**Product**
A two-armed humanoid upper body on a fixed stand, with a turning waist, two seven-axis arms, a pan-tilt head and a three-finger gripper on each arm. It assembles, handles and inspects parts beside people.

**Who needs it and why**
- Factories with benches laid out for a standing person, who want to keep those benches.
- Each robot is ordered for one customer's cell. Bench heights differ, so shoulder height is agreed per order, between 1.2 and 1.5 m.

**Targets**
- 20 robots a year.
- Payload: 5 kg in each gripper, anywhere in reach, held through a shift.
- Reach: at least 650 mm from shoulder to tool face.
- Repeatability: within 1 mm.
- Base within 700 x 700 mm. The floor is concrete and may be drilled for anchors up to M16.
- Complete robot with stand: under 100 kg.
- Build cost: under EUR 45,000.

**Working beside people**
- The arms must sense contact anywhere along their length, and control how hard they push.
- Nothing on the arms may catch a sleeve or a part.
- Emergency stop to ISO 13850, on the robot and from the cell. A stopped arm must not fall.
- A trapped person must be freed without mains power.

**Fits with**
- Tool face: ISO 9409-1-50-4-M6, for customers' own tools.
- Power: single-phase 230 V, with 1,500 W for the robot.

**Environment**
- Indoors. The arms meet dust and coolant splashes (IP54); body and stand stay dry.

**Our shop**
We assemble, mill and turn in house. Nearby suppliers cast, mould, weld, form sheet and plastics, extrude, print, cut gears, coat, and populate circuit boards.

**Design reasoning**

## What 5 kg at arm's length asks

The arm is 240 + 295 + 220 = 755 mm from shoulder to tool face. The payload's centre lies 163 mm beyond it, between the fingers. The worst case is a straight, level arm. The arm's own weight is an estimate from the link masses.

| Axes | Payload, N m | Own weight, N m | Total | Drive, rated / peak |
|---|---|---|---|---|
| J1, J2 shoulder | 5 x 9.81 x 0.918 = 45 | 64 | 109 | 140 / 176 |
| J3 upper arm roll, J4 elbow | 5 x 9.81 x 0.678 = 33 | 32 | 65 | 84 / 113 |
| J5 forearm roll, J6 wrist | 5 x 9.81 x 0.383 = 19 | 9 | 28 | 29 / 64 |

The roll axes see these loads when the next joint is bent square. J7 carries little and takes the wrist's drive. The waist turns about an upright axis, so it only accelerates the body; it takes the shoulder's drive.

J1 to J4 have 160 to 1 gearing: with their motors' 1.25 and 0.75 N m it holds 1.25 x 160 x 0.7 = 140 and 0.75 x 160 x 0.7 = 84 N m. At 120 to 1 the same sizes would hold 105 and 63 N m, and this pose would be 3 to 4% over their rating. The price is a quarter of the speed, which leaves 90° a second. Larger drives would cost more: at the elbow one would load the shoulder further, and at the shoulder it would be a fourth size. To be checked are the elbow's daily cycle, as its set may average only 64 N m in motion, the wrist's weight, as 28 of 29 N m leaves little, and how a freed arm yields to a push.

## Main choices

| Choice | Taken | Alternative, and why it loses |
|---|---|---|
| Base | 600 mm disc on four M16 anchors | Free-standing at the full 700 mm: 92 kg with both payloads x 9.81 x 0.35 = 316 N m holds it down, but both shoulders at peak give 352 |
| Stand | Bolted aluminium extrusion | Welded steel frame: each ordered height needs its own fixture setting and machining of the top |
| Gearing | Strain wave | Planetary with 3 arcmin of backlash: 0.00087 x 755 = 0.66 mm from one joint alone |
| Bending joints | Fork round a barrel | One-sided link: the forearm would stand about 106 mm beside the elbow, and one bearing would take the whole overturning moment |
| Contact sensing | Strain gauges in each arm joint | Motor current: gearing turns an ideal 200 N m into 140, so 60 / 0.755 = 79 N at the hand is uncertain |
| Joint drives | Our own module | Finished actuators: 15 per robot, each with another maker's margin, against the cost aim |

## From floor to shoulders

Four 66 mm posts stand on the disc. A different shoulder height needs only a new sawn length and trunk cable. The disc is 12.7 mm aluminium and weighs 9.7 kg. In steel it would weigh 28 kg and could take the robot past 100 kg.

The mains supply sits in a box between the posts, so only low voltage crosses the turning waist.

With both arms level and forward, the waist sees 2 x 109 = 218 N m of overturning. It has its own crossed roller ring of 124 mm pitch: 2 x 218 / 0.124 = 3.5 kN, against 50.9 kN static. The waist module only turns the body. A shim picked at assembly keeps the hub between them from straining either bearing.

The torso is a box of plates. Its 9.53 mm side plates carry the J1 modules, and screwed front and rear panels stop them folding sideways.

## Forks and barrels

Shoulder, elbow and wrist are T-shaped housings, each with a fork round its barrel. The module's bearing carries the rear ear and a 50 x 65 x 7 ball bearing the front one. At the shoulder they stand 116 mm apart, so 109 N m across them is 0.94 kN on each.

Each fork is split lengthwise. The cutter can then hollow it from the seam, and the two halves can close round the barrel. Dowels locate them, one in a slot so that the pair doesn't bind. The forearm is scooped on its inner side to fold, which makes left and right versions.

## One module, three sizes

Each robot has 15 modules: five large, four medium and six small, or 300 a year. All share one layout: strain wave set, frameless motor, thin crossed roller bearing, brake, encoders and a round drive board.

- The gearing drives a spoked hub with strain gauges. The hub's rim is screwed to the output flange through a diamond-coated friction shim, so torque doesn't pass through the bearing ring.
- An absolute 19-bit encoder reads the output itself. One step is 2π x 755 / 524,288 = 0.009 mm at the tool face.
- The brakes hold 2 x 160 = 320, 1.2 x 160 = 192 and 0.6 x 100 = 60 N m at the output, ignoring friction. Each is more than twice its load.

## Leads, stopping and freeing

A tube through each module has 9 mm bushes. The arm lead is 5 mm thick as far as J7. In the torso it stays inside the shells, as a loop outside them could catch a sleeve. A shoulder at peak torque and full speed takes 176 x 1.57 / 0.7 = 395 W. That is 8 A at 48 V; at 24 V the lead would need twice the copper. Each 48 V pole has three 0.5 mm² cores behind a 12 A fuse.

A two-channel safety controller commands a halt, then cuts power to all 23 drives after 0.3 s, and the joint brakes close. A key switch on the back frees all 15: 15 x 6 W / 24 V = 3.75 A through a 5 A switch. Without mains a 24 V battery of 2 Ah, on the inside of the torso's front plate, feeds it for 2 / 3.75 = 0.5 h when new, so that nobody stays trapped while a source is fetched. An outside 24 V source can feed it too.

## Pieces and processes

At 20 robots a year, casting dies and injection moulds would not pay back.

| Pieces | Material | Process, and what it asks |
|---|---|---|
| Module housings, hubs, flanges | 6061; 7075 for torque hubs and output flanges | Turned, then drilled; seal tracks hard anodised |
| Motor shafts | C45 steel | Turned |
| T-shaped housings, fork halves | 6061 | Milled from billet; the forks' pockets have 6.5 mm corners |
| Deck, waist ring | 6061 | Milled, hollowed from below |
| Disc, torso plates | 6061, 5052 | Cut from plate, drilled |
| Posts, rails | 6063 | Stock extrusion, sawn and tapped |
| Supply box walls | 5052, 1.9 mm | Laser cut and bent |
| Torso shells, top cover | ABS | Vacuum formed; the shells have 3° draft |
| Caps, brackets, head shell | PA12 | Printed |
| Circuit boards | FR4 | Reflow soldered |

Reducers, motors, brakes, bearings, neck actuators, camera, computer, power supply, battery and grippers are bought. A 12° wedge joins each gripper to the standard tool face.

## Building and service

1. Build and test the modules.
2. Build the stand, supply box and waist.
3. Add the torso frame, electronics and J1 drives, then close the shells.
4. Build each arm outward: housing with modules, rear fork half, next housing, front half, caps. Leads are threaded and plugged in before each joint closes.
5. Fit the head and calibrate.

The encoder rings and cable tube are pressed, not bonded, so a module can be dismantled. Replacing a lead at a roll joint means opening a fork. Once a month the arms are propped and the key is turned with the mains off, to try the battery.

## Against the brief

| Target | Verdict |
|---|---|
| 5 kg held anywhere | Missed at the fingers: flat pads can lose 5 kg when coolant wets them. Shoulders and elbows hold it on estimate, with 109 of 140 and 65 of 84 N m. The wrists aren't shown to: sleeves, hand release and shaped pads still add to their 28 of 29 N m, so these must be weighed, and a stronger motor taken if they go over. How warm the closed joints get in a shift is to be tested. The fingers' grip on 5 kg is to be tested |
| Reach 650 mm | Met: 755 mm |
| Repeatability 1 mm | To be tested |
| Shoulder 1.2 to 1.5 m | Met: 1,338 mm as drawn, with 795 mm posts; posts of 657 to 957 mm give the range |
| Base 700 mm | Met: 600 mm, anchored |
| Under 100 kg | Not shown yet: 82 kg on estimate, perhaps up to 91, but skin, sleeves, hand releases and the longer posts of a 1.5 m order add to it; to be weighed |
| Contact sensing | Missed close to the shoulder: gauges in all 14 arm joints, but a push there has little or no lever about J1 and can go unfelt. A touch-sensing skin must cover the shoulder housing and its fork, thinner on the barrel than the 59.5 - 57 = 2.5 mm at which the fork passes; the gauges are to be tested. They also serve to control the push. One shoulder joint alone moves the load at 1.57 x 0.918 = 1.4 m/s, so the speed that keeps a hit within ISO/TS 15066 is to be worked out |
| Nothing to catch on the arms | Missed at the grippers: leads run inside, but the grippers' finger links are open. The links need elastic sleeves; how these are held, and stay off the pads as the fingers bend, is to be worked out |
| Stop, hold, free | Missed at freeing a hand from a gripper: the battery opens the joint brakes without mains, but not the grippers. These need a hand release on their worm drives; its key's way through the palm, and how fast it opens a finger, are to be worked out. Stop circuit, brakes and battery are provided, to be tested. The key lets both arms sink, if slowly: lifting a stretched, laden one off a person takes 109 / 0.918 = 119 N besides friction, so whether each arm needs its own key must be settled before release |
| Tool face | Met in its sizes: four M6 on a 50 mm circle, a 31.5 mm bore and a 6 mm pin hole; its drawing must still give both holes their H7 fits |
| 230 V, 1,500 W | Met only with a limit, still to be programmed: the computer must hold the joint drives together to 550 W, and slow them rather than let a load sink. Both converters take 2 x 300 / 0.9 = 667 W, the brakes 90 W, safety circuit and battery charging 20 W. That makes 1,327 W at 48 V and 1,327 / 0.9 = 1,474 W at the mains. Without the limit the supply could give 1,500 W at 48 V, with its own losses on top; a limit in the supply would starve the computer too. What the arms draw while holding is to be measured |
| IP54 arms | Lip seals, O-rings and sponge rings fitted; to be tested. The bought grippers have no stated protection: their maker must confirm IP54, or the sleeves must seal them |
| 20 a year | To be tested: no casting dies or injection moulds to pay back, but 300 modules a year means building about six a week |
| EUR 45,000 | Not costed; own modules, stock extrusion and avoided tooling serve it, but parts and hours must be priced |

Trade-offs, and what they leave open:

- The finger pads press with 4 / 0.12 = 33 N. One finger faces two, so pinching 5 kg needs a friction of 49 / 66 = 0.74. Coolant can take that away, so pads for 5 kg must be shaped round the customer's part.
- J1 has no second ear. Its thin bearing takes about 130 N m with the arm out sideways, to be checked against its catalogue rating.
- One arm's fuse doesn't allow both shoulder drives full peak power together.
- Shoulder lift stops at 100° either side of level, just before fork and housing meet. That can crush a finger, and elbow and wrist close nearly as far: each stop must leave 25 mm open (ISO 13854), and the range this costs is to be worked out. A hand would need 100 mm, so in the elbow's crook the gauges must halt the arm before it crushes one; to be tested.
- The neck has no brakes, so the head may sink after a stop. Whether friction in its gearing holds it, or the tilt needs a brake, is to be worked out.
- Torso and supply box are ventilated and not splash-proof.
- The service lead and a short neck lead show outside the torso's shells, where they could catch a sleeve. The service lead must come out right behind its plug, and the neck lead must run inside.
- The robot has a stop button on its front rail and one on its rear rail, as a single one at the rear would be out of reach from the front. Across a bench the front one is out of reach too, so the cell's button must stand at the bench's far side.

The model below doesn't have the grippers' hand release, the skin, the sleeves, the shaped pads, the joint stops and the new ways of service and neck lead yet. Its release waits for them, as they protect people.

design.py (build123d, millimetres) builds the pieces and their assembly, and ends with product, the parts list, where each made piece names the folder of its shop programs. Part 1 of 5:

FILE: design.py
"""Two-armed humanoid upper body on an extrusion stand: waist, two seven-axis arms, pan-tilt head, two three-finger grippers."""

import functools
import math
from collections import defaultdict, namedtuple
from dataclasses import dataclass

from build123d import *


# ---------------------------------------------------------------- skeleton and pose
SHOULDER_Z, SHOULDER_X = 1338, 262
UPPER_ARM_L, FOREARM_L, HAND_L = 240, 295, 220
PITCH, LIFT, ELBOW_BEND, WRIST_BEND = 8, 10, 16, 1.5
PAN_Z, TILT_Z = 1432, 1484
TILT_Y = -12  # the tilt axis lies ahead of the pan axis, so that the chin clears the collar
LEAD = 0.5  # lead-in of seats and spigots
SEAM = 0.5  # running gap between two links of a roll joint

# ---------------------------------------------------------------- screws
PITCHES = {2.5: 0.45, 3: 0.5, 4: 0.7, 5: 0.8, 6: 1, 8: 1.25}
CLEAR = {2.5: 2.9, 3: 3.4, 4: 4.5, 5: 5.5, 6: 6.6, 8: 9}
HEAD = {2.5: 4.5, 3: 5.5, 4: 7, 5: 8.5, 6: 10, 8: 13}
KEY = {2.5: 2, 3: 2.5, 4: 3, 5: 4, 6: 5, 8: 6}
SUNK_HEAD = 2.24  # ISO 10642, times the thread
DOWEL_PRESS = 0.03  # what a reamed hole is smaller than the dowel that stays in it
# Screws in metal, but for those of the earth, go in with thread locker; those in the joint modules are of class 12.9, on degreased faces.
# The M4 screws from a link into a module's torque hub are tightened to 3 N m, the output flange's two countersunk ones to 1.5 N m.

# ---------------------------------------------------------------- joint modules: z = 0 is the output face, the motor lies toward +z
SHIM = 0.2  # diamond-coated friction shims: on the output face, between output flange and torque hub, and under the flexspline
FLANGE_PROUD, LINK_PILOT, LINK_WALL = 1.7, 1.2, 6  # output face over the housing; recess and wall of the link on it
PILOT_D, PILOT_L = 17.5, 2  # spigot in the middle of the output face
RING_Z, RING_W = 5.7, 8  # thin crossed roller bearing
RING_SHIM, RING_NIP, HUB_NIP = 0.4, 0.03, 0.02  # the shims on its outer and its inner ring are picked, after measuring each module, to give these nips
CLOCK_D, OUTPUT_DOWEL, SEAT_DOWEL = 3, (6, 3), (12, 4)  # one diamond pin clocks the link on a module, one the module on its seat: length, depth
HUB_Z, WEB_Z, CUP_Z, CUP_BOSS_T, CUP_SCREW_L = 7.2, 8.3, 16.4, 4, 12
GAUGE_T, GAUGE_LEAD_Z = 1, (HUB_Z - SHIM + WEB_Z) / 2  # the gauges' foil and their lead lie between the output flange and the torque hub's web
FLANGE_T, SLEEVE_FLOOR, REGISTER, KEEPER_BELOW = 4.5, 3, 2.5, 0.2
SHAFT_D, SHAFT_BORE, SHAFT_BODY, SHAFT_COLLAR, TAIL_D, GENERATOR_BORE = 17, 14, 19.5, 21.5, 20, 16
GENERATOR_HUB_D, GENERATOR_HUB_L, DOG_D, DOG_L, DOG_SCREWS = 24, 5, 2, 0.75, (0, 90)  # ISO 4028 M3
BALL_OD, BALL_W, BALL_LIP = 26, 5, 23  # 6803: clamped, it takes the wave generator's thrust both ways
RETAINER_D, RETAINER_T, RETAINER_PCD, RETAINER_GAP = 37, 2.28, 32, 0.15
REAR_OD, REAR_W, REAR_LIP, WAVE_T = 27, 4, 24.5, 0.7  # 6704: it floats; its wave washer as fitted
TUBE_D, TUBE_BORE, TUBE_Z, TUBE_END, TUBE_END_L = 12.7, 10.3, 2, 12, 9  # both ends are turned
STEADY_OD, STEADY_W = 18, 4  # 6701 C3, between the motor shaft and the tube: it centres the output encoder and keeps the grease in
ENCODER_LIP, ENCODER_PRESS, ROTOR_OVER = 0.6, 0.03, 1
BRAKE_PIN, BRAKE_PIN_Z, BRAKE_PIN_PROUD, BRAKE_HUB_D = (2, 4), 2.5, 1.5, 26  # the spring pin that drives the brake's disc
BUSH_BORE = 9
LEAD_HOLE = 4.5  # in the end shield, for the motor's leads
BOND = 0.05  # play of a bonded seat
SHIELD_T, GEAR_EFFICIENCY = 4, 0.7
BRAKE_T, BRAKE_WELL, BRAKE_SCREWS = 11, 2.5, (60, 180, 300)
SPACER_L, BOARD_D, BOARD_BORE, BOARD_T, BOARD_PCD = 8, 66, 14, 1.6, 42
BOARD_SCREWS = (30, 150, 270)  # degrees
PHASE_R, PHASE_PITCH, READ_HEAD_R, BRAKE_LEAD, GAUGE_R = 29, 4, 15, (-13, -17), 25.5  # where the leads and the read head meet the drive board
# Low locking sockets on the drive board, their mouths toward its middle: kind, x, y, turn. A lead's contacts click into its plugs once it is threaded.
RIM_SOCKETS = [("Power", -4.8, -13, 180), ("Bus", 12, -17, 180)]
TUBE_SOCKETS = [("Power", -18.7, -2, 90), ("Bus", 17, -0.5, -90)]
SOCKET_SIZES = {"Power": (17, 8, 2), "Bus": (13.8, 6.6, 2)}
LEAD_HIGH = BOARD_T + 4  # of a lead that crosses the board
TUBE_LEAD_HIGH, TUBE_LEAD_ASIDE = BOARD_T + 5, (1.8, 0.7)  # a lead that bends into the tube swings toward its far wall
PHASE_ANGLE, GAUGE_ANGLE = 90, 330  # where the leads of the motor and of the strain gauges leave


@dataclass(frozen=True)
class Module:
    size: int  # of the strain wave set
    ratio: int
    average_nm: int  # the set's limit for its average load
    peak: int  # the drive's limit, within the set's repeated peak
    bore: int  # of the crossed roller bearing
    places: int  # on both bolt circles; two of them hold the module together
    spline_d: float
    spline_w: float
    spline_pcd: float
    screw: int  # of the circular spline
    teeth_d: float
    cup_l: float
    boss_d: float
    boss_pcd: float
    boss_bore: float
    boss_screw: int  # eight of them carry the drive's peak by friction
    window_d: float  # between the torque hub's spokes
    stator_d: float
    stack: float
    end_turns: float
    gap_d: float
    rotor_bore: float
    motor_nm: float  # all day
    brake_d: float
    brake_nm: float

    rated = property(lambda m: int(m.motor_nm * m.ratio * GEAR_EFFICIENCY + 0.01))  # what it holds; in motion the set's average load counts too
    ring_d = property(lambda m: m.bore + 16)
    output_d = property(lambda m: m.bore + 6)
    output_pcd = property(lambda m: m.bore - 8)
    seal_d = property(lambda m: m.bore + 12)
    gear_d = property(lambda m: m.ring_d + 5)
    register_d = property(lambda m: m.ring_d + 3)
    mount_pcd = property(lambda m: m.gear_d + 8)
    keeper_pcd = property(lambda m: m.mount_pcd - 1)
    mount_d = property(lambda m: m.gear_d + 15)
    motor_d = property(lambda m: max(m.spline_pcd + 7, m.stator_d + 9))
    shield_pcd = property(lambda m: (m.motor_d + m.stator_d) / 2)
    brake_pcd = property(lambda m: m.brake_d - 7)
    spline_z = property(lambda m: CUP_Z + m.cup_l)
    nose_z = property(lambda m: m.spline_z + 0.5 - GENERATOR_HUB_L)  # of the motor shaft
    split_z = property(lambda m: m.spline_z + m.spline_w)  # between gear housing and motor housing
    seat_z = property(lambda m: m.split_z + FLANGE_T)
    floor_z = property(lambda m: m.split_z + 1.5 + BALL_W)  # of the motor's room
    stator_z = property(lambda m: m.floor_z + 1 + m.end_turns)
    shield_z = property(lambda m: m.stator_z + m.stack + m.end_turns + 2)
    rear_ball_z = property(lambda m: m.shield_z - 1 - WAVE_T)
    brake_z = property(lambda m: m.shield_z + SHIELD_T)
    tail_z = property(lambda m: m.brake_z + BRAKE_T + 3 - ENCODER_LIP)  # of the motor shaft
    board_z = property(lambda m: m.brake_z + BRAKE_T + SPACER_L)
    tube_top = property(lambda m: m.board_z - 2.3 - ENCODER_LIP)
    dowel_angle = property(lambda m: 270 + 180 / m.places)
    gauge_bore = property(lambda m: m.boss_pcd + m.boss_screw + 1)
    lead_r = property(lambda m: m.stator_d / 2 - 3.5)
    bolts = property(lambda m: [90 + k * 360 / m.places for k in range(m.places) if k % (m.places // 2)])


# High-torque strain wave sets: rated 87, 52 and 31 N m at 2000 rpm, repeated peak at least 217, 113 and 70 N m. Their wave generators,
# the smallest one's boss and the brakes' tapped backs are made to order, for the hollow shaft and the board.
LARGE = Module(25, 160, 140, 176, 70, 10, 85, 10, 75, 4, 63.5, 21.8, 40, 30, 20, 6, 8.5, 70, 18, 5, 51, 40, 1.25, 68, 2)
MEDIUM = Module(20, 160, 64, 113, 60, 8, 70, 7.5, 62, 3, 50.8, 21.3, 32, 24, 16, 5, 8, 70, 10, 5, 51, 40, 0.75, 58, 1.2)
SMALL = Module(17, 100, 51, 64, 50, 8, 60, 6.5, 54, 3, 43.2, 21.4, 29, 22, 15, 4, 4, 50, 14, 4, 35, 26, 0.42, 48, 0.6)
MODULES = (LARGE, MEDIUM, SMALL)
KEEPERS = (90, 270)  # degrees of the two screws that hold a module together
EIGHT, TWELVE = tuple(range(0, 360, 45)), tuple(range(0, 360, 30))
SIX, SQUARE, CROSS = tuple(range(0, 360, 60)), (45, 135, 225, 315), (0, 90, 180, 270)
CORNERS = [(-1, -1), (1, -1), (-1, 1), (1, 1)]

# ---------------------------------------------------------------- arms: y is the bending axis, a housing's stem points up, a fork hangs down
# r: barrel; half: of its length; ear: outer face of the ears; output: where the module's output face lies; room: radius of the recess under a cap
Bend = namedtuple("Bend", "module r half ear ear_r output room cap_h cap_screws")
SHOULDER = Bend(LARGE, 57, 56, 82, 50, 65, 36.5, 19, (-15, 90, 195))
ELBOW = Bend(MEDIUM, 54, 52, 77, 54, 60, 41.5, 12, SQUARE)
WRIST = Bend(SMALL, 48, 47, 70, 48, 62.5, 36.5, 11, SQUARE)
EAR_GAP, BARREL_WALL, MOUNT_RING = 1, 3, 12
SPONGE_SQUEEZE, ROLL_SEAL_W, ROLL_SEAL_GROOVE, ROLL_SEAL_BACK = 0.3, 4, 1, 10.5  # the seals of the barrels and of the roll seams; the last counts from the module's seat
IDLER_BORE, IDLER_OD, IDLER_W, IDLER_PLATE, IDLER_PRESS = 50, 65, 7, 3, 0.03  # thin bearing in each front ear
CAP_EDGE, CAP_WALL, CAP_SEAT, CAP_CORD, CAP_GROOVE = 4.5, 2.5, 4, 2, (2.6, 1.55)
SHOULDER_CAP = [(-49, -14), (-46, 20), (-29, 46), (0, 56), (32, 49), (55, 23), (54, -7), (35, -31), (-2, -42), (-35, -36)]  # inward, up
ROOT_L, ROOT_D, COUPLING_D, COUPLING_T, J1_X = 86, 108, 96, 12, 166
COUPLING_HAUNCH = 2  # between the coupling's neck and its flange
ROOT_SCREWS = tuple(22.5 + 45 * k for k in range(8))
ELBOW_SEAM, ELBOW_SEAT, WRIST_SEAM, WRIST_SEAT, STEM_RIM = 111, 114, 100, 104, 3
END_SEAM, END_SEAT, RING_TOP, END_SPIGOT_D = 162, 150, 193.5, 94
END_D, TOOL_D, TOOL_RING_WALL, TOOL_DISC_T = 104, 100, 5, 14
TOOL_POCKET = (64, 83, 3)  # inside, outside and floor of the hollow in the tool flange
END_SCREWS = (22.5, 67.5, 112.5, 157.5)
J7_Z, RING_TURN = -END_SEAT - SMALL.split_z + FLANGE_T, 8
ISO_PCD, ISO_PILOT, ISO_DOWEL, ISO_DOWEL_AT, ISO_TURN = 50, 31.5, 6, 45, 22.5  # ISO 9409-1-50-4-M6
WEDGE_D, WEDGE_T, WEDGE_ANGLE, WEDGE_SEAT = 78, 17, 12, 4
WEDGE_SCREWS = [(x * 21, y * 21) for x, y in CORNERS]
# An arm's lead has twelve PTFE cores: three of 0.5 mm2 (AWG 20, 1.3 across) for each pole of the 48 V, and six of 0.25 mm2 (1.05 across) for 24 V and bus
ARM_CABLE, GRIPPER_CABLE, TRUNK_CABLE = 5, 4, 10
# The trunk's PTFE cores in the waist, as diameter, x, y: two of 4 mm2, and a bunch of one of 0.75 mm2, four to the waist's board and four of the network
TRUNK_CORES = [(3.1, -1.6, -0.9), (3.1, 1.6, -0.9), (3.4, 0, 1.9)]
BRIDGE_T, BRIDGE_PLAY, BRIDGE_DOWEL, SEAM_DOWEL, POCKET_R, CABLE_WAY = 12, 0.5, (6, 12), (4, 10), 6.5, 8
DOWEL_POSITION = 0.02  # the zone within which the dowel holes of forks and bridges lie
SEAM_SLOT = (5, 4.02, 5.4)  # length, width and depth: in each front half one seam dowel stands in a slot, which points at the other

# rows: z, half width, half depth, fullness (2 is an ellipse), arch, offset outward; necks: the outline between barrel and tube, seen along y
SHOULDER_ROWS = [(-60, 68, 76, 4), (0, 68, 76, 4), (32, 61, 70, 3.4), (48, 55, 63, 2.8), (60, 54, 58, 2.2), (76, ROOT_D / 2, ROOT_D / 2, 2), (ROOT_L, ROOT_D / 2, ROOT_D / 2, 2)]
SHOULDER_NECK = [(51, 0), (51, 54), (76, 90)]
ELBOW_ROWS = [(-57, 64, 70, 4, 0, 0), (0, 64, 70, 4, 0, 0), (30, 55, 64, 3.4, 0, 2), (45, 47, 57, 2.8, 0, 3.5), (62, 42, 50, 2.2, 0, 4), (82, 46, 50, 2, 0, 2), (100, 52, 53, 2, 0, 0.5),
              (ELBOW_SEAM, 54.5, 54.5, 2, 0, 0)]  # round the roll module
ELBOW_NECK = [(44, 0), (44, 48), (66, 120), (-64, 120), (-38, 57), (-38, 0)]  # scooped on the side to which the forearm folds
STEM_GATE = 40  # each stem's last step breaks through the barrel's mount ring, and leaves it square ends
ROOT_BORES, ELBOW_BORES, WRIST_BORES = [(92, 58), (84, 45), (STEM_GATE, 40)], [(81, 81), (69, 38), (STEM_GATE, 35)], [(71, 34), (STEM_GATE, 29)]  # diameter and floor of the steps in the stems
STEM_TAP, UNDERCUT_H, WRIST_UNDERCUTS = 9, 12, (96, 92, 88, 84)  # the wrist's stem is hollowed in steps under its tapped ring
WRIST_ROWS = [(-51, 58, 64, 4), (0, 58, 64, 4), (27, 52, 60, 3.4), (42, 48, 54, 2.8), (56, 47, 50, 2.2), (78, 50.5, 51, 2), (WRIST_SEAM, 53.5, 53.5, 2)]
WRIST_NECK = [(44, 0), (44, 38), (66, 110)]

# crotch: the floor of the slot between the ears; bores: diameter and top of the steps in the mouth; ties: screws between the halves, as (x, z, seat)
# dowels: the pair in the seam, as (x, z); way: the cable's drilled passage out of the rear ear, as (y, z)
Fork = namedtuple("Fork", "bend rows neck crotch bores ties dowels way pockets")
UPPER_ARM_POCKETS = [
    (33, [(38, -69), (34, -82), (38, -93), (34, -102), (35, -108), (-35, -108), (-34, -102), (-38, -93), (-34, -82), (-38, -69)]),
    (46, [(14, -70), (15, -85), (30, -88), (22, -107), (-22, -107), (-30, -88), (-15, -85), (-14, -70)]),
    (57, [(13, -71), (14, -85), (8, -92), (-8, -92), (-14, -85), (-13, -71)]),
]
FOREARM_POCKETS = [
    (28, [(-37, -155), (-38, -133), (-3, -80), (-1, -66), (1, -66), (35, -91), (28, -96), (25, -104), (29, -113), (39, -117), (37, -155), (31, -165), (33, -173), (-33, -173), (-31, -164)]),
    (42, [(-30, -120), (-2, -81), (-1, -67), (1, -67), (33, -91), (27, -96), (25, -102), (26, -110), (31, -115), (30, -120), (14, -120), (10, -130), (11, -150), (15, -153), (25, -153), (23, -172), (-23, -172), (-25, -153), (-15, -153), (-11, -150), (-10, -130), (-14, -120)]),
    (52, [(-17, -120), (-22, -111), (-1, -80), (0, -68), (29, -89), (17, -120), (10, -128), (9, -142), (0, -164), (-9, -142), (-10, -128)]),
    (60, [(-13, -100), (-1, -81), (0, -68), (21, -84), (11, -102), (4, -109), (-4, -109)]),
]
END_POCKETS = [
    (26, [(0, -60), (9, -62), (7, -71), (11, -79), (21, -82), (30, -77), (39, -93), (38, -115), (33, -120), (31, -126), (-31, -126), (-33, -120), (-38, -115), (-39, -93), (-30, -77), (-21, -82), (-11, -79), (-7, -71), (-9, -62)]),
    (40, [(0, -60), (9, -63), (7, -72), (12, -80), (21, -83), (30, -78), (33, -83), (25, -125), (-25, -125), (-33, -83), (-30, -78), (-21, -83), (-12, -80), (-7, -72), (-9, -63)]),
    (49, [(0, -61), (8, -63), (6, -71), (9, -79), (15, -83), (24, -83), (9, -124), (-9, -124), (-24, -83), (-15, -83), (-9, -79), (-6, -71), (-8, -63)]),
    (56, [(7, -63), (6, -72), (10, -80), (0, -86), (-10, -80), (-6, -72), (-7, -63)]),
]
UPPER_ARM = Fork(
    SHOULDER,
    [(ELBOW_SEAM + SEAM - UPPER_ARM_L, 54.5, 54.5, 2), (-108, 55, 58, 2.05), (-85, 55, 67, 2.25), (-55, 56, 82, 2.6), (-30, 62, 94, 3.4), (0, 70, 100, 4), (60, 70, 100, 4)],
    [(42, 0), (65, -135), (-65, -135), (-42, 0)],
    [(-80, -78), (-40, -59.5), (40, -59.5), (80, -78)],
    [(103, -112), (84, -77)],
    [(47, -104, 26), (-47, -104, 26), (47, -84, 33), (-47, -84, 33)],
    (49.5, -94),
    [(79, -29), (51, -84)],
    UPPER_ARM_POCKETS)
FOREARM = Fork(
    ELBOW,
    [(WRIST_SEAM + SEAM - FOREARM_L, 53.5, 53.5, 2), (-150, 54, 57, 2.05), (-100, 53, 67, 2.3), (-55, 55, 79, 2.9), (-30, 63, 89, 3.5), (0, 72, 95, 4), (57, 72, 95, 4)],
    [(35, 0), (38, -52), (52, -110), (62, -200), (-68, -200), (-68, -160), (-12, -76), (-10, 0)],
    [(-80, -114), (-5, -57), (5, -57), (30, -76), (80, -112)],
    [(93, -177), (74, -143)],
    [(44, -166, 27), (-44, -166, 27), (38, -104, 42)],
    (48.5, -155),
    [(72, -33), (50, -84)],
    FOREARM_POCKETS)
END_FORK = Fork(
    WRIST,
    [(-END_SEAM, END_D / 2, END_D / 2, 2), (-115, 54, 55.5, 2.05), (-80, 54.5, 62, 2.3), (-48, 56, 72, 2.8), (-25, 61, 82, 3.5), (0, 66, 88, 4), (52, 66, 88, 4)],
    [(22, 0), (22, -38), (58, -105), (60, -170), (-60, -170), (-58, -105), (-22, -38), (-22, 0)],
    [(-80, -102), (-32, -64), (-8, -50.5), (8, -50.5), (32, -64), (80, -102)],
    [(END_SPIGOT_D + 0.04, -136), (72, -84)],
    [(44, -126, 26), (-44, -126, 26), (20, -70, 26), (-20, -70, 26)],
    (49.5, -108),
    [(71, -29), (46, -70)],
    END_POCKETS)
Bridge = namedtuple("Bridge", "module half screws dowels z")  # half of its depth; x of its screws and of its dowels
UPPER_BRIDGE = Bridge(MEDIUM, 35, 28, 37, ELBOW_SEAT + MEDIUM.seat_z - UPPER_ARM_L)
FORE_BRIDGE = Bridge(SMALL, 30, 23.5, 32, WRIST_SEAT + SMALL.seat_z - FOREARM_L)
UPPER_LEAD = [(58, -71.5), (-1.6, -64.2), (-1.6, -84)]  # y and z of the corners of the lead's way over the upper arm's bridge
END_LEAD = [(57, 1), (75, 1), (75, -21)]  # the same under the wrist's rear cap
BRIDGE_EDGE = 5  # beyond its dowels
BRIDGE_SEAT = 8  # wall under the heads of a bridge's screws

# ---------------------------------------------------------------- grippers: a finger's pivots as (inward, up) from its knuckle
FINGERS = [(68, -54, -50, 3.5, 0), (4, -54, -46, -4.5, 0), (62, 24, -60, 1, 180)]  # outward, y, z, splay, turn
MIDDLE_PIVOT, TIP_PIVOT, FINGERTIP = (3, -58), (11, -97), (19, -135)
HEEL, TIP_LINK_TOP, TIP_LINK_END = (-17, 4), (-7, -49), (-5, -101)
FINGER_W, FINGERTIP_W, TONGUE_W, OUTER_LINK_W, FINGER_PIN, FINGER_RANGE = 27, 33, 18, 10, 4, (-35, 10)
KNUCKLE_BLOCK, KNUCKLE_Y = [(86, -46), (84, -22), (65, 15), (34, 19), (-8, 4), (-12, -40), (40, -62)], (-78, -41)  # outward, up; front, rear
PALM_BLOCK, PALM_Y = [(77, -60), (77, -24), (54, 0), (-24, 0), (-29, -12), (-17, -60)], (-50, 44)
PALM_SCREWS = [(68, KNUCKLE_Y[0], -34), (5, KNUCKLE_Y[0], -30), (-17, PALM_Y[0], -26)]  # of its covers: outward, y, up
DRIVE_ROOM = [(-9, -9), (11, -9), (11, 14), (9, 14), (9, 28), (-9, 28)]  # worm gearbox and motor

# ---------------------------------------------------------------- stand
DISC_D, DISC_T, DISC_BREAK, ANCHOR_PCD, ANCHOR_D = 600, 12.7, 0.5, 500, 22
PROFILE, SLOT_PITCH, SLOT_W, SLOT_LIP, SLOT_DEPTH, PORT_D, PORT_BOSS, PROFILE_WALL = 66, 33, 8, 2, 10.5, 6.8, 12, 1.4
STAND_W, DECK_Z, DECK_T = 330, 817, 19.05
DECK_FLOOR, WAIST_ROOF, WAIST_LEDGE, TILT_HOLLOW = 3, 5, 10, 17  # what hollowing leaves of deck and waist ring, and its depth under the tilt housing
POST_AT = (STAND_W - PROFILE) / 2
FOOT_W, FOOT_L, FOOT_T = 130, 120, 9.53
FOOT_SCREWS = [(x, y) for x in (-52, 0, 52) for y in (-41, 41)]
POST_Z = DISC_T + FOOT_T
RAIL_L, RAIL_Z = STAND_W - 2 * PROFILE, DECK_Z - PROFILE / 2
PORTS = [(x * SLOT_PITCH / 2, y * SLOT_PITCH / 2) for x in (-1, 1) for y in (-1, 1)]
PLATE_W, PLATE_H, PLATE_T = 124, 58, 4.76
PLATE_SCREWS = [((k - 1.5) * SLOT_PITCH, y * SLOT_PITCH / 2) for k in range(4) for y in (-1, 1)]
GUSSET, GUSSET_W, GUSSET_T, GUSSET_HOLE = 32, 28, 4, 19
DECK_SCREWS = [(x * (POST_AT + k * SLOT_PITCH / 2), y * (POST_AT - SLOT_PITCH / 2)) for x, y in CORNERS for k in (-1, 1)]
DECK_RAIL_SCREWS, DECK_RAIL_BELOW = [(x * (POST_AT + SLOT_PITCH / 2), y * 80) for x, y in CORNERS], 1.5
DECK_FRONT_SCREWS = [(x * 85, y * (POST_AT + SLOT_PITCH / 2)) for x, y in CORNERS]  # into the front and the rear rail
RISER_Z, RISER_T, RISER_D, RISER_BORE = DECK_Z + DECK_T, 12.7, 326, 274
WAIST_Z, WAIST_H, WAIST_D, WAIST_TOP_D, WAIST_BAND = RISER_Z + RISER_T, 40, 330, 292, 4
WAIST_PCD, WAIST_BOLTS, WAIST_BOLT_SEAT, WAIST_WELL = 302, tuple(270 + 72 * k for k in range(5)), 8, 17
WAIST_HOLLOW_D, WAIST_HOLLOW_H, WAIST_LUG = 306, 18, 24  # ring and spacer are thick only at their bolts
WAIST_GATE = 11.5  # takes the knife edge off the mouth of each well
SLEW_BORE, SLEW_D, SLEW_T, SLEW_PITCH, SLEW_PCD_IN, SLEW_PCD_OUT, SLEW_SINK = 80, 165, 22, 124, 97, 148, 5.4
SLEW_BOLTS = tuple(range(0, 360, 36))
SLEW_Z = WAIST_Z + WAIST_H - SLEW_T
CARRIER_Z, CARRIER_D, CARRIER_T, CARRIER_RIM, CARRIER_TUBE, DECK_BORE = DECK_Z + 4, 171, 6, 8, 108, 110
WAIST_OUTPUT_Z, HUB_FLANGE_T, HUB_SHIM = CARRIER_Z + LARGE.split_z - FLANGE_T, 4, 0.46
CUP_H, CUP_WALL, CUP_FLANGE, CUP_PCD, SNOUT_Z, SNOUT_Y = 77, 2, (142, 3), 130, 747, 72  # the cover under the waist's module
STRAP_L, STRAP_H, STRAP_T = 318, 72, 6.35
BOX_W, BOX_L, BOX_H, BOX_Z, BOX_R, BOX_WALL, BOX_LID = RAIL_L - 2 * STRAP_T, 260, 95, 378, 9, 1.9, 2.28
BOX_POSTS = [(x * (BOX_W / 2 - 11), y * (BOX_L / 2 - 11)) for x, y in CORNERS]
STRAP_POST_SCREWS = [(x * (POST_AT + SLOT_PITCH / 2), y * 22) for x, y in CORNERS]
STRAP_WALL_SCREWS = [(x * 30, y * 22) for x, y in CORNERS]
SUPPLY, SUPPLY_AT, SUPPLY_SCREWS = (120, 200, 60), (-20, -10), [(x * 40, y * 75) for x, y in CORNERS]
CONTACTOR, CONTACTOR_AT, CONTACTOR_SCREWS = (36, 70, 62), (62, -50), [(0, -27), (0, 27)]
LIMITER, LIMITER_AT, LIMITER_SCREWS = (40, 30, 22), (-55, 109), [(-14, 0), (14, 0)]
FUSES, FUSES_AT, FUSES_SCREWS = (30, 30, 32), (58, -106), [(-9, 0), (9, 0)]
SAFETY, SAFETY_AT, SAFETY_SCREWS = (36, 100, 70), (62, 40), [(0, -40), (0, 40)]
CLEAT, CLEAT_L, CLEAT_WALL_SCREW, CLEAT_FLOOR_SCREW = 9.53, 160, 30, 70  # the bars between floor and walls
CLEAT_X = BOX_W / 2 - BOX_WALL - CLEAT / 2
STATION_AT, INLET_AT, INLET_CUT, INLET_SOCKET, GLANDS_AT = (56, 62), (52, 20), (47.5, 27.5), 13.5, [(-42, 78), (-12, 78)]  # on the rear wall
STOP_BOX, STOP_WALL, STOP_TOP, STOP_Y, STOP_SCREW_X, STOP_EAR_T, STOP_CABLE = (38, 46, 58), 2.5, 30, 22.5, 26, 4, 5  # on the front and the rear rail, from the middle of its face
STOP_HOLE, STOP_KEY = 22.3, (3.2, 24.1)  # IEC 60947-5-1, with its keyway
PLUG_D, NETWORK_PLUG, NETWORK_AT = 34, (14, 35, 13), (-112, -28)
PLUG_AT, TIE_AT = (52, 76, DISC_T + PLUG_D / 2), (-14, 88, DISC_T + 14.5)
BOX_VENTS, FLOOR_VENTS = [(-64 + 12 * k, 34) for k in range(8)], [(x, y) for x in (-55, -17, 21) for y in (-115, -123)]
EARTH_AT, WALL_EARTH, POST_EARTH_Z, EARTH_LUGS = (12, 108), (70, 64.5), 400, {"inlet": 10, "rear wall": -35, "front wall": 180, "lid": 135}  # degrees on the floor's stud
LUG_T, LUG_D, LUG_NECK, LUG_BARREL, TOOTHED_T, NUT_T, STUD_FOOT = 0.8, 4, 4, 8, {4: 0.5, 6: 0.7}, 3.2, 0.8
CLIP_Z = (575, 680)  # of the P-clips that hold the trunk cable behind a rear post
P_CLIP_D = 10  # diameter of the cable, pipe or hose that it holds
P_CLIP_W = 15  # width of the steel band
P_CLIP_T = 1  # thickness of the band
P_CLIP_LINER = 1.8  # thickness of the rubber under the band
P_CLIP_BEND = 1.5  # inner radius of the upper leg's bend
P_CLIP_HOLE = 6.4  # screw hole
P_CLIP_HX = 14.5  # from the bundle's axis to the screw
P_CLIP_END = 22.0  # from the bundle's axis to the legs' end
P_CLIP_RUN = 5.65  # straight rubber on the lower leg
P_CLIP_ARC = 284  # how far the rubber goes round the loop
P_CLIP_WIDE = 17.4  # width over the rubber

# ---------------------------------------------------------------- torso
BASE_Z, BASE_T = SLEW_Z + SLEW_T + HUB_SHIM + HUB_FLANGE_T, 12.7
SIDE_X, SIDE_T, SIDE_W = J1_X - LARGE.seat_z, 9.53, 120
SIDE_Z = BASE_Z + BASE_T
SIDE_MID = SIDE_X - SIDE_T / 2
BASE_SCREWS = (-45, 0, 45)
CHEST_T, CHEST_Z, CHEST_SCREWS = 4.76, (1256, 1362), (1268, 1308, 1348)
PANEL_T, PANEL_Z, PANEL_SCREWS, PANEL_FOOT_SCREWS = 2.28, (894, 1250), tuple(range(928, 1240, 62)), tuple(range(-90, 91, 45))
SIDE_CHORD, SIDE_BRACE = 20, 10  # what the windows leave of a side plate
NECK_PLATE_Z, NECK_PLATE_T, NECK_PLATE_W, NECK_PLATE_SCREWS = 1352, 9.53, 84, (-26, 26)
Unit = namedtuple("Unit", "size at face screws")  # width, height, depth; x and z on the board plate; 1 behind it, -1 in front
COMPUTER = Unit((150, 130, 55), (0, 1175), -1, [(x * 60, z * 50) for x, z in CORNERS])
CONVERTERS = [Unit((80, 55, 26), (x, 1076), 1, [(-30, 0), (30, 0)]) for x in (55, -55)]  # of the unswitched and of the switched 48 V
RESISTOR = Unit((80, 30, 22), (55, 1028), 1, [(-30, 0), (30, 0)])
BATTERY = Unit((174, 74, 36), (0, 985), -1, [(-80, 0), (80, 0)])  # on the inside of the front plate; it frees the brakes without mains
HUB_SCREWS = [*((x * 60, y * 33) for x, y in CORNERS), (-19, -33), (-19, 18)]  # on the distribution board: its corners, and behind the sockets that are pushed hardest
HUB_BOARD = Unit((130, 76, BOARD_T), (0, 972), -1, [(-x, y) for x, y in HUB_SCREWS])
HUB_PLUGS = {"right arm": (-44, 30), "computer": (-23.5, 30), "neck": (-7.5, 30), "fan": (3.5, 30), "key": (13.5, 30), "resistor": (26, 30), "left arm": (44.5, 30),
             "service": (-48, -30), "waist": (-31, -30), "inlet": (0, -29), "battery": (13, -30), "unswitched converter": (26, -30), "switched converter": (46, -30)}  # on that board
PANEL_WAY, PANEL_WINDOW = (-50, 1021, 70, 14), (0, 1175, 96, 120)  # x, z, width, height
# z, half width of the front, its distance from the middle, half width at the seam, half depth of the side
SHELL_ROWS = [(893, 115, 118, 162.5, 85), (1130, 131, 135, 174, 100), (1357, 122, 128, 174, 98)]
SERVICE_WAY = (1292, 1, 48)  # z, side and y of the service lead's hole in the front shell
FAN, FAN_T, FAN_PITCH, FAN_FLANGE, FAN_BORE, FAN_Z, VENT_D, VENT_PITCH = 80, 25, 71.5, 4, 76.4, 1290, 6, 8.5  # in the rear shell
KEY_Z, BUSHING_HOLE = 1180, 16.5  # the brakes' key switch in the rear shell; the hole for anything with an M16 thread
SHELL_WALL, SHELL_R, SHELL_DRAFT, SHOULDER_HOLE = 2.4, 8, 3, 78
BRACKET_Z, BRACKET_H, BRACKET_W, SHELL_SCREW_Y, BRACKET_SCREW_Y = (975, 1150), 18, 112, 22, 50
# z, distance from the middle of the sides, the front and the facets between them, corner radius outside and inside
COVER_ROWS = [(1357.5, 171, 128, 173, 8, 5), (1366, 170.5, 126, 171, 11, 5), (1374, 169.9, 110, 148, 24, 15), (1381, 169, 94, 126, 32, 27), (1388, 164, 82, 108, 38, 33),
              (1394, 138, 73, 92, 38, 33), (1399, 104, 66, 76, 40, 35), (1403, 76, 61, 66, 48, 42), (1408, 60, 56, 57, 52, 46), (1413, 48, 48, 48, 48, 42)]
FACET = 58  # degrees from +x to a facet's normal
COVER_SCREW, COVER_SLOPE, COVER_BRACKET_Z, COVER_BRACKET_T, COVER_BRACKET_SCREWS = (64, 111, 1373.55), 23, 1348, 5.5, (-13, 13)

# ---------------------------------------------------------------- neck and head; y and z of the head count from the tilt axis
NECK_D, NECK_WALL, NECK_FOOT_D, NECK_FOOT_PCD, NECK_PLATE_WALL, NECK_Z = 83, 2.5, 98, 91, 4, NECK_PLATE_Z + NECK_PLATE_T
PAN_D, PAN_L, PAN_PCD, SERVO_OUT_D, SERVO_OUT_PCD, SERVO_BORE = 52, 48, 46, 36, 26, 9
TILT_D, TILT_L, TILT_PCD = 42, 52, 34
TILT_R, TILT_HALF, TILT_SEAT = 27, 46, 24.5
TILT_FLOOR, TILT_BACK = PAN_Z + SEAM - TILT_Z, TILT_HALF - TILT_L
TILT_ROWS = [(-58, NECK_D / 2, NECK_D / 2, 2, 0), (-38, NECK_D / 2, NECK_D / 2, 2, 12), (-29, 43, 45, 2.25, 14), (-21, 47, 55, 3, 14), (-11, 49, 60, 4, 12), (30, 49, 60, 4, 0)]
TILT_SIDE = [(-43, TILT_FLOOR, 0), (43, TILT_FLOOR, 0), (43, -30, 0), (17, -21, 9), (17, TILT_R, 25), (-22, TILT_R, 26), (-43, 0, 6)]  # y, z, corner radius
NECK_SEAM = (-39, 0.5, 0.3)  # z, width and depth of the line round the tilt housing's foot
TILT_PLUGS, TILT_PLUG_SEAT, TILT_WAY = [(-32, -35), (-32, 35)], -19, 26
PIVOT_D, PIVOT_OD, PIVOT_W, PIVOT_PCD, PIVOT_SEAT, PIVOT_SCREWS = 20, 42, 12, 30, 55, (0, 120, 240)  # 6004
NECK_LEAD_Z, NECK_LEAD_WAY = PAN_Z - 9, (95, 0, 1400.5)  # where a lead leaves the neck, and where it passes the top cover
HEAD_FRONT, HEAD_REAR, HEAD_WALL = -82, 54, 2.5
HEAD_FACE = [(65, 0), (94, 16), (90, 60)]
HEAD_BACK = [(72, 18), (97, 28), (92, 66)]
COVE, COVE_WALL_TOP = [(-75, -40), (-75, 0), (-20, 38), (43, 38), (49, -40)], 22
CHEEK_IN, CHEEK_OUT, CHEEK_TOP_OUT, CHEEK_R = 47, 55, 72, 31
WINDOW, WINDOW_Z, PANE_T = (86, 29), 36, 1.9
CAMERA, CAMERA_BAR, CAMERA_SCREWS, CAMERA_POSTS = (90, 25, 25), (128, 14, 3.04), 22.5, 56
CAMERA_Y = HEAD_FRONT + 5 + CAMERA[2]
COAX_LOOP, COAX_Z = [(TILT_WAY + 1, -TILT_Y), (-10, -TILT_Y), (-10, -20), (36, -20), (36, CAMERA_Y)], WINDOW_Z + 9  # the camera's lead lies in a loop, which opens as the head looks down
HEAD_SCREWS = [(x * 81, z) for x in (-1, 1) for z in (38, 55)]


# ================================================================ features that many pieces share
UP = (Align.CENTER, Align.CENTER, Align.MIN)
DOWN = (Align.CENTER, Align.CENTER, Align.MAX)
FLIP = Rot(180, 0, 0)
FRONT = Location(Plane.XZ)  # its z looks toward -y, its y up
REAR = Location(Plane.XZ) * Rot(0, 180, 0)  # its z looks toward +y, its y up
Drilled = namedtuple("Drilled", "at out d depth tapped through well sink reamed")
features = {"holes": [], "profile": None}


def piece(make):
    """Builds a piece once, and keeps its holes and its turned profile with it for the shop."""
    @functools.cache
    @functools.wraps(make)
    def built(*sizes):
        features.update(holes=[], profile=None)
        part = make(*sizes)
        part.holes, part.profile = features["holes"], features["profile"]
        return part
    return built


def circle_of(pcd, angles, z=0):
    return [Rot(0, 0, a) * Pos(pcd / 2, 0, z) for a in angles]


def radial(d, angles, z):
    return [Rot(0, 0, a) * Pos(d / 2, 0, z) * Rot(0, 90, 0) for a in angles]


def spots(points, z=0):
    return [Pos(x, y, z) for x, y in points]


def edge_places(xs, zs, y):
    return [(REAR if y > 0 else FRONT) * Pos(x, z, abs(y)) for x in xs for z in zs]


def flipped(places):
    return [p * FLIP for p in places]


def spun(points):
    return Solid.revolve(Face(Wire.make_polygon([(r, 0, z) for r, z in points])), 360, Axis.Z)


def turned(points, lead=0.4):
    """Revolves a profile of (diameter, z), with a lead-in on each square outside corner."""
    points = [(d / 2, z) for d, z in points]
    sense = sum(a[0] * b[1] - a[1] * b[0] for a, b in zip(points, points[1:] + points[:1]))
    profile = []
    for before, at, after in zip(points[-1:] + points, points, points[1:] + points[:1]):
        u, v = Vector(*at) - Vector(*before), Vector(*after) - Vector(*at)
        if lead and at[0] and u.cross(v).Z * sense > 0 and abs(u.dot(v)) < 1e-6 and min(u.length, v.length) > 2.4 * lead:
            profile += [tuple(Vector(*at) - u.normalized() * lead)[:2], tuple(Vector(*at) + v.normalized() * lead)[:2]]
        else:
            profile.append(at)
    features["profile"] = profile
    with BuildSketch(Plane.XZ) as section:
        Polygon(*(profile if sense > 0 else profile[::-1]), align=None)
    revolve(section.sketch, Axis.Z)


def ring(inner, outer, z0, z1, lead=0.0):
    turned([(inner, z0), (outer, z0), (outer, z1), (inner, z1)], lead)


def drill(places, d, depth, through=True, well=None, sink=0, tapped=False, above=0, reamed=False):
    """Holes along -z of each place. well: diameter and height of a counterbore above it; sink: diameter of a countersink."""
    outline = [(0, well[1]), (well[0] / 2, well[1]), (well[0] / 2, 0), (d / 2, 0)] if well else [(0, above), (d / 2, above)]
    if sink:
        outline = [(0, 0.5), (sink / 2 + 0.5, 0.5), (d / 2, (d - sink) / 2)]
    outline.append((d / 2, -depth))
    if tapped and not through:
        core, floor = (d - PITCHES[d]) / 2, -depth - 2 * PITCHES[d]
        outline += [(core, -depth), (core, floor)]
    if reamed:
        outline += [(d / 2 - 0.1, -depth), (d / 2 - 0.1, -depth - 1)]
    cutter = spun(outline + [(0, outline[-1][1])])
    add([p * cutter for p in places], mode=Mode.SUBTRACT, clean=False)
    features["holes"] += [Drilled(p.position, Plane(p).z_dir, d, depth, tapped, through, well, sink, reamed) for p in places]


def tap(places, m, depth, through=False, above=0):
    drill(places, m, depth, through, tapped=True, above=above)

def clear(places, m, depth, well=0, above=0):
    drill(places, CLEAR[m], depth, well=(HEAD[m] + 1, well) if well else None, above=above)


def sunk(places, m, depth, below=0):
    drill(places, CLEAR[m], depth, sink=round(SUNK_HEAD * m + 2 * below, 2))


def dowel_holes(places, d, depth, tight=False):
    """Reamed: the dowel is pressed to the floor of a tight hole, and slides in the other, which is a little deeper."""
    drill(places, d - DOWEL_PRESS * tight, depth + (0 if tight else 0.4), through=False, reamed=True)


def bore(place, d, depth, lead=0.0, above=1):
    """A milled bore along -z of the place, with a lead-in at its mouth."""
    mouth = [(d / 2 + lead, above), (d / 2 + lead, 0), (d / 2, -lead)] if lead else [(d / 2, above)]
    add(place * spun([(0, above), *mouth, (d / 2, -depth), (0, -depth)]), mode=Mode.SUBTRACT)


def both_sides(half):
    return half + [(-x, y) for x, y in reversed(half)]


def mirrored(points, hand):
    return [(hand * x, z) for x, z in points]


def outline_of(points, radius=0):
    """A polygon as a sketch, its corners rounded."""
    sense = sum(a[0] * b[1] - a[1] * b[0] for a, b in zip(points, points[1:] + points[:1]))
    with BuildSketch() as outline:
        Polygon(*(points if sense > 0 else points[::-1]), align=None)
        if radius:
            fillet(outline.vertices(), radius)
    return outline.sketch


def even(rows, count):
    """Rows at even steps, on curves that pass through the given ones and never overshoot them."""
    steps = [b[0] - a[0] for a, b in zip(rows, rows[1:])]
    rates = [[(v - u) / h for u, v in zip(a, b)] for a, b, h in zip(rows, rows[1:], steps)]
    slopes = [rates[0], *([2 * p * q / (p + q) if p * q > 0 else 0 for p, q in zip(a, b)] for a, b in zip(rates, rates[1:])), rates[-1]]
    out = []
    for i in range(count):
        s, k = i * sum(steps) / (count - 1), 0
        while k < len(steps) - 1 and s > steps[k]:
            s, k = s - steps[k], k + 1
        t, h = s / steps[k], steps[k]
        out.append([(1 + 2 * t) * (1 - t) ** 2 * a + t * (1 - t) ** 2 * h * p + t * t * (3 - 2 * t) * b + t * t * (t - 1) * h * q for a, b, p, q in zip(rows[k], rows[k + 1], slopes[k], slopes[k + 1])])
    return out


def sculpted(rows, start=90):
    """A smooth solid along z through full-bodied oval sections, which begin at the angle start; a row's fifth number arches it up toward x, its sixth moves it along x."""
    wires = []
    for z, wide, deep, n, arch, aside in even([(*row, 0, 0)[:6] for row in rows], 31):
        turns = [math.radians(start + k * 360 / 32) for k in range(32)]
        reach = [(abs(math.cos(t)) ** n + abs(math.sin(t)) ** n) ** (-1 / n) for t in turns]
        points = [Vector(aside + wide * r * math.cos(t), deep * r * math.sin(t), z + arch * math.cos(t) ** 2) for t, r in zip(turns, reach)]
        wires.append(Wire([Edge.make_spline(points, periodic=True, parameters=list(range(33)))]))
    return Solid.make_loft(wires)


def keyhole(r, neck, blend):
    """A barrel and its neck as seen along the bending axis, blended where they meet."""
    with BuildSketch() as outline:
        Circle(r)
        add(outline_of(neck))
        reach = max(abs(z) for _, z in neck)
        fillet(outline.vertices().filter_by(lambda v: 1 < abs(v.Y) < reach - 1), blend)
    return FRONT * outline.sketch


# ================================================================ standard parts
@piece
def make_screw(kind, m, length):
    """cap: ISO 4762; sunk: ISO 10642; button: ISO 7380; set: ISO 4026; dog: ISO 4028; pan: a screw for plastics."""
    tip = [(m, -length + 0.1 * m), (0.8 * m, -length), (0, -length)]
    top = {"cap": m, "sunk": 0, "button": 0.55 * m, "set": 0, "dog": 0, "pan": 0.75 * m}[kind]
    with BuildPart() as screw:
        if kind == "cap":
            turned([(0, top), (0.9 * HEAD[m], top), (HEAD[m], 0.9 * m), (HEAD[m], 0), (m, 0), *tip], 0)
        elif kind == "sunk":
            turned([(0, 0), (SUNK_HEAD * m, 0), (m, (1 - SUNK_HEAD) * m / 2), *tip], 0)
        elif kind == "set":
            turned([(0, 0), (m, 0), *tip], 0)
        elif kind == "dog":
            turned([(0, 0), (m, 0), (m, DOG_L - length), (DOG_D, DOG_L - length), (DOG_D, -length), (0, -length)], 0)
        else:
            turned([(0, top), (m, top), (1.5 * m, 0.65 * top), (1.8 * m, 0.2 * top), (1.8 * m, 0), (m, 0), *tip], 0)
        with BuildSketch(Plane.XY.offset(top)):
            RegularPolygon((KEY[m] if kind == "cap" else 0.55 * m) / 2, 6, major_radius=False)
        extrude(amount=-0.45 * m, mode=Mode.SUBTRACT)
    return screw.part


@piece
def make_ring(inner, outer, width):
    """Bearing rings, bushes, spacers and washers."""
    with BuildPart() as part:
        ring(inner, outer, 0, width)
    return part.part


@piece
def make_pin(d, length):
    with BuildPart() as pin:
        turned([(0, 0), (d, 0), (d, length), (0, length)])
    return pin.part


@piece
def make_diamond_pin(d, length, shank):
    """A shank to press in, a grinding relief, and a head that is cut away along x, toward the spigot or dowel beside it."""
    neck, relief, head = 0.8 * d, shank - 0.6, d - 0.01
    with BuildPart() as pin:
        turned([(0, 0), (d, 0), (d, relief), (neck, relief), (neck, shank), (head, shank), (head, length), (0, length)], 0.2)
        with BuildSketch(Plane.XY.offset(shank)):
            Circle(d)
            add(outline_of(both_sides([(d / 8, -d / 2), (3 * d / 8, 0), (d / 8, d / 2)])), mode=Mode.SUBTRACT)
        extrude(amount=length, mode=Mode.SUBTRACT)
    return pin.part


@piece
def make_o_ring(inner, cord):
    with BuildPart() as part:
        Torus((inner + cord) / 2, cord / 2)
    return part.part


@piece
def make_roller_ring(seat, pitch, width):
    """One ring of a crossed roller bearing: the inner one carries the rollers as a ridge, the outer one their track."""
    edge, reach = pitch + math.copysign(0.5, seat - pitch), 0.35 * width
    with BuildPart() as part:
        turned([(seat, 0), (edge, 0), (edge, (width - reach) / 2), (edge + reach, width / 2), (edge, (width + reach) / 2), (edge, width), (seat, width)], 0)
    return part.part


@piece
def make_ball_ring(seat, pitch, width):
    """One ring of a ball bearing: the inner one carries the balls as a bead, the outer one their track."""
    outer = seat > pitch
    with BuildPart() as part:
        ring(*sorted((seat, pitch + (0.5 if outer else -0.5))), 0, width)
        with Locations((0, 0, width / 2)):
            Torus(pitch / 2, width / 4 + 0.1 * outer, mode=Mode.SUBTRACT if outer else Mode.ADD)
    return part.part


@piece
def make_nut(across, height, m):
    with BuildPart() as nut:
        with BuildSketch():
            RegularPolygon(across / 2, 6, major_radius=False)
            Circle(m / 2, mode=Mode.SUBTRACT)
        extrude(amount=height)
    return nut.part


# ================================================================ joint module: made pieces
def seat_dowel(m, module, behind=True):
    """On the seat of a module that lies at this place; the seat is behind its flanges or in front of them."""
    place, = circle_of(m.mount_pcd, [m.dowel_angle], m.seat_z if behind else m.split_z - FLANGE_T)
    return [module * place * FLIP if behind else module * place]


def seat_dowel_hole(m, module, behind=True):
    dowel_holes(seat_dowel(m, module, behind), CLOCK_D, SEAT_DOWEL[1], tight=True)


def link_dowel_hole(m, module):
    """In the link on the output of a module that lies at this place."""
    dowel_holes([module * p for p in circle_of(m.output_pcd, [m.dowel_angle])], CLOCK_D, OUTPUT_DOWEL[0] - OUTPUT_DOWEL[1])


def output_dowel(m):
    return flipped(circle_of(m.output_pcd, [m.dowel_angle], SHIM))


@piece
def make_gear_housing(m):
    """The sizes that serve as roll joints are hard anodised, as the roll seal runs on their flange."""
    low = m.split_z - FLANGE_T
    ledge = m.split_z - REGISTER - 1.2  # the O-ring is squeezed by a fifth
    with BuildPart() as housing:
        turned([(m.seal_d, FLANGE_PROUD), (m.gear_d, FLANGE_PROUD), (m.gear_d, low), (m.mount_d, low), (m.mount_d, m.split_z), (m.register_d, m.split_z),
                (m.register_d, ledge), (m.ring_d, ledge), (m.ring_d, RING_Z), (m.seal_d, RING_Z)])
        clear(circle_of(m.mount_pcd, m.bolts, m.split_z), 4, FLANGE_T)
        tap(circle_of(m.keeper_pcd, KEEPERS, m.split_z), 3, FLANGE_T, through=True)
        drill(circle_of(m.mount_pcd, [m.dowel_angle], m.split_z), CLOCK_D, FLANGE_T + 0.5, reamed=True)
    return housing.part


@piece
def make_sleeve(m):
    """Clamps the bearing's outer ring through its shim, and takes the heads of the circular spline's screws."""
    room, foot, floor, outer = max(m.spline_pcd + HEAD[m.screw] + 0.6, m.bore + 10), RING_Z + RING_W + RING_SHIM - RING_NIP, m.spline_z - SLEEVE_FLOOR, m.ring_d - 0.06
    with BuildPart() as sleeve:
        turned([(room, foot), (outer, foot), (outer, m.spline_z), (m.teeth_d + 2.5, m.spline_z), (m.teeth_d + 2.5, floor), (room, floor)], 0.3)
        clear(circle_of(m.spline_pcd, TWELVE, m.spline_z), m.screw, SLEEVE_FLOOR)
    return sleeve.part


@piece
def make_torque_hub(m):
    """The flexspline drives its middle, the output its rim; the spokes between the windows carry the strain gauges.
    The rim is screwed down on the output flange, and its lip holds the bearing's inner ring through a shim."""
    shoulder, face, inner = RING_Z + RING_W + RING_SHIM - HUB_NIP, CUP_Z - SHIM, TUBE_D + 0.5
    with BuildPart() as hub:
        turned([(inner, WEB_Z), (m.bore - 14, WEB_Z), (m.bore - 14, HUB_Z), (m.bore, HUB_Z), (m.bore, shoulder), (m.output_d, shoulder), (m.output_d, face),
                (m.boss_bore - 0.03, face), (m.boss_bore - 0.03, CUP_Z + 2), (inner, CUP_Z + 2)], 0.3)
        tap(circle_of(m.output_pcd, [*m.bolts, *KEEPERS], face), 4, face - HUB_Z, through=True)
        tap(circle_of(m.boss_pcd, EIGHT, face), m.boss_screw, face - WEB_Z, through=True)
        drill(circle_of((m.boss_pcd + m.output_pcd) / 2 - 1, [a + 22.5 for a in EIGHT], face), m.window_d, face - HUB_Z)
    return hub.part


@piece
def make_output_flange(m):
    """Hard anodised, as the lip seal runs on its rim."""
    top = HUB_Z - SHIM
    with BuildPart() as flange:
        turned([(TUBE_BORE, -PILOT_L), (PILOT_D, -PILOT_L), (PILOT_D, SHIM), (m.output_d, SHIM), (m.output_d, RING_Z), (m.bore - 0.03, RING_Z), (m.bore - 0.03, top),
                (TUBE_END, top), (TUBE_END, TUBE_Z), (TUBE_BORE, TUBE_Z)], 0.3)
        clear(flipped(circle_of(m.output_pcd, m.bolts, SHIM)), 4, top - SHIM)
        sunk(flipped(circle_of(m.output_pcd, KEEPERS, SHIM)), 4, top - SHIM, KEEPER_BELOW)
        dowel_holes(output_dowel(m), CLOCK_D, OUTPUT_DOWEL[1], tight=True)
    return flange.part


@piece
def make_motor_housing(m):
    z, floor, under_coils = m.split_z, m.floor_z - RETAINER_GAP, m.spline_pcd < m.stator_d
    with BuildPart() as housing:
        turned([(BALL_LIP, z), (m.spline_d + 0.02, z), (m.spline_d + 0.02, z - REGISTER), (m.register_d - 0.04, z - REGISTER), (m.register_d - 0.04, z), (m.mount_d, z),
                (m.mount_d, m.seat_z), (m.motor_d, m.seat_z), (m.motor_d, m.shield_z), (m.stator_d + BOND, m.shield_z), (m.stator_d + BOND, m.stator_z),
                (m.stator_d - 3, m.stator_z), (m.stator_d - 3, floor), (BALL_OD, floor), (BALL_OD, m.floor_z - BALL_W), (BALL_LIP, m.floor_z - BALL_W)])
        clear(circle_of(m.mount_pcd, m.bolts, m.seat_z), 4, FLANGE_T)
        sunk(circle_of(m.keeper_pcd, KEEPERS, m.seat_z), 3, FLANGE_T, KEEPER_BELOW)
        depth = floor - z if under_coils else spline_screw(m) - SLEEVE_FLOOR - m.spline_w + 1.5 * PITCHES[m.screw]
        tap(flipped(circle_of(m.spline_pcd, TWELVE, z)), m.screw, depth, through=under_coils)
        tap(circle_of(m.shield_pcd, BOARD_SCREWS, m.shield_z), 2.5, 7)
        sunk(flipped(circle_of(RETAINER_PCD, BOARD_SCREWS, z)), 3, floor - z, KEEPER_BELOW)
        drill(circle_of(m.mount_pcd, [m.dowel_angle], m.seat_z), CLOCK_D, FLANGE_T + 0.5, reamed=True)
    return housing.part


@piece
def make_retainer():
    """Clamps the outer ring of the motor's front bearing."""
    with BuildPart() as retainer:
        ring(BALL_LIP, RETAINER_D, 0, RETAINER_T)
        tap(circle_of(RETAINER_PCD, BOARD_SCREWS, RETAINER_T), 3, RETAINER_T, through=True)
    return retainer.part


def spline_screw(m):
    return 20 if m.screw == 4 else 16


def dog_places(m, d):
    return radial(d, DOG_SCREWS, m.nose_z + GENERATOR_HUB_L / 2)


def brake_pin_place(m, d):
    return radial(d, [0], m.brake_z + BRAKE_PIN_Z)[0]


@piece
def make_motor_shaft(m):
    """The dog points of the wave generator's set screws stand in the two holes of its nose, the brake's pin in its tail."""
    nose, front, rear, tail, steady = GENERATOR_BORE - 0.02, SHAFT_D + 0.01, TAIL_D + 0.01, TAIL_D - 0.03, STEADY_OD  # the last is H6; the encoder ring's press closes it on the bearing
    neck, collar, past = m.floor_z - BALL_W + 0.2, m.stator_z + m.stack + ROTOR_OVER, m.rear_ball_z + REAR_W
    with BuildPart() as shaft:
        turned([(SHAFT_BORE, m.nose_z), (nose, m.nose_z), (nose, neck), (front, neck), (front, m.floor_z), (SHAFT_BODY, m.floor_z), (SHAFT_BODY, collar), (SHAFT_COLLAR, collar),
                (SHAFT_COLLAR, m.rear_ball_z), (rear, m.rear_ball_z), (rear, past), (tail, past + 1), (tail, m.tail_z), (steady, m.tail_z), (steady, m.tail_z - STEADY_W),
                (SHAFT_BORE + 2, m.tail_z - STEADY_W), (SHAFT_BORE + 2, m.tail_z - STEADY_W - 1), (SHAFT_BORE, m.tail_z - STEADY_W - 1)], 0.3)
        drill(dog_places(m, nose), DOG_D + 0.05, (nose - SHAFT_BORE) / 2 + 0.2)
        drill([brake_pin_place(m, tail)], BRAKE_PIN[0], (tail - SHAFT_BORE) / 2 + 0.2)
    return shaft.part


@piece
def make_rotor_hub(m):
    """Bonded between the steel shaft and the magnet ring."""
    inner, seat, low, high = SHAFT_BODY + BOND, m.rotor_bore - 0.03, m.stator_z - ROTOR_OVER, m.stator_z + m.stack + ROTOR_OVER
    with BuildPart() as hub:
        turned([(inner, low - 1), (seat + 2, low - 1), (seat + 2, low), (seat, low), (seat, high), (inner, high)], 0.3)
    return hub.part


@piece
def make_end_shield(m):
    z, lip = m.shield_z, m.rear_ball_z + REAR_W + WAVE_T
    with BuildPart() as shield:
        turned([(REAR_OD, m.rear_ball_z), (REAR_OD + 5, m.rear_ball_z), (REAR_OD + 5, z - 1), (m.stator_d, z - 1), (m.stator_d, z), (m.motor_d, z), (m.motor_d, m.brake_z),
                (REAR_LIP, m.brake_z), (REAR_LIP, lip), (REAR_OD, lip)], 0.3)
        clear(circle_of(m.shield_pcd, BOARD_SCREWS, m.brake_z), 2.5, SHIELD_T + 1)
        tap(circle_of(m.brake_pcd, BRAKE_SCREWS, m.brake_z), 2.5, SHIELD_T + 1, through=True)
        drill(circle_of(2 * m.lead_r, [PHASE_ANGLE], m.brake_z), LEAD_HOLE, SHIELD_T + 1)
    return shield.part


@piece
def make_cable_tube(m):
    """Its foot is pressed into the output flange; its top slides in the steady bearing, and carries the output encoder."""
    foot, top, low, high = TUBE_END + 0.03, TUBE_END - 0.01, TUBE_Z + TUBE_END_L, m.tube_top - TUBE_END_L
    with BuildPart() as tube:
        turned([(TUBE_BORE, TUBE_Z), (foot - 0.6, TUBE_Z), (foot, TUBE_Z + 0.3), (foot, low), (TUBE_D, low), (TUBE_D, high), (top, high), (top, m.tube_top - 0.3),
                (top - 0.6, m.tube_top), (TUBE_BORE, m.tube_top)], 0)
        drill(radial(foot, [GAUGE_ANGLE], GAUGE_LEAD_Z), 2, (foot - TUBE_BORE) / 2 + 0.5, above=1)  # the strain gauges' lead
    return tube.part


@piece
def make_drive_board():
    with BuildPart() as board:
        Cylinder(BOARD_D / 2, BOARD_T, align=UP)
        Hole(BOARD_BORE / 2)
        with Locations(circle_of(BOARD_PCD, BOARD_SCREWS)):
            Hole(2.7 / 2)
    return board.part


# ================================================================ joint module: bought pieces
@piece
def make_circular_spline(m):
    with BuildPart() as spline:
        ring(m.teeth_d + 0.1, m.spline_d, m.spline_z, m.split_z)
        clear(circle_of(m.spline_pcd, TWELVE, m.split_z), m.screw, m.spline_w)
    return spline.part
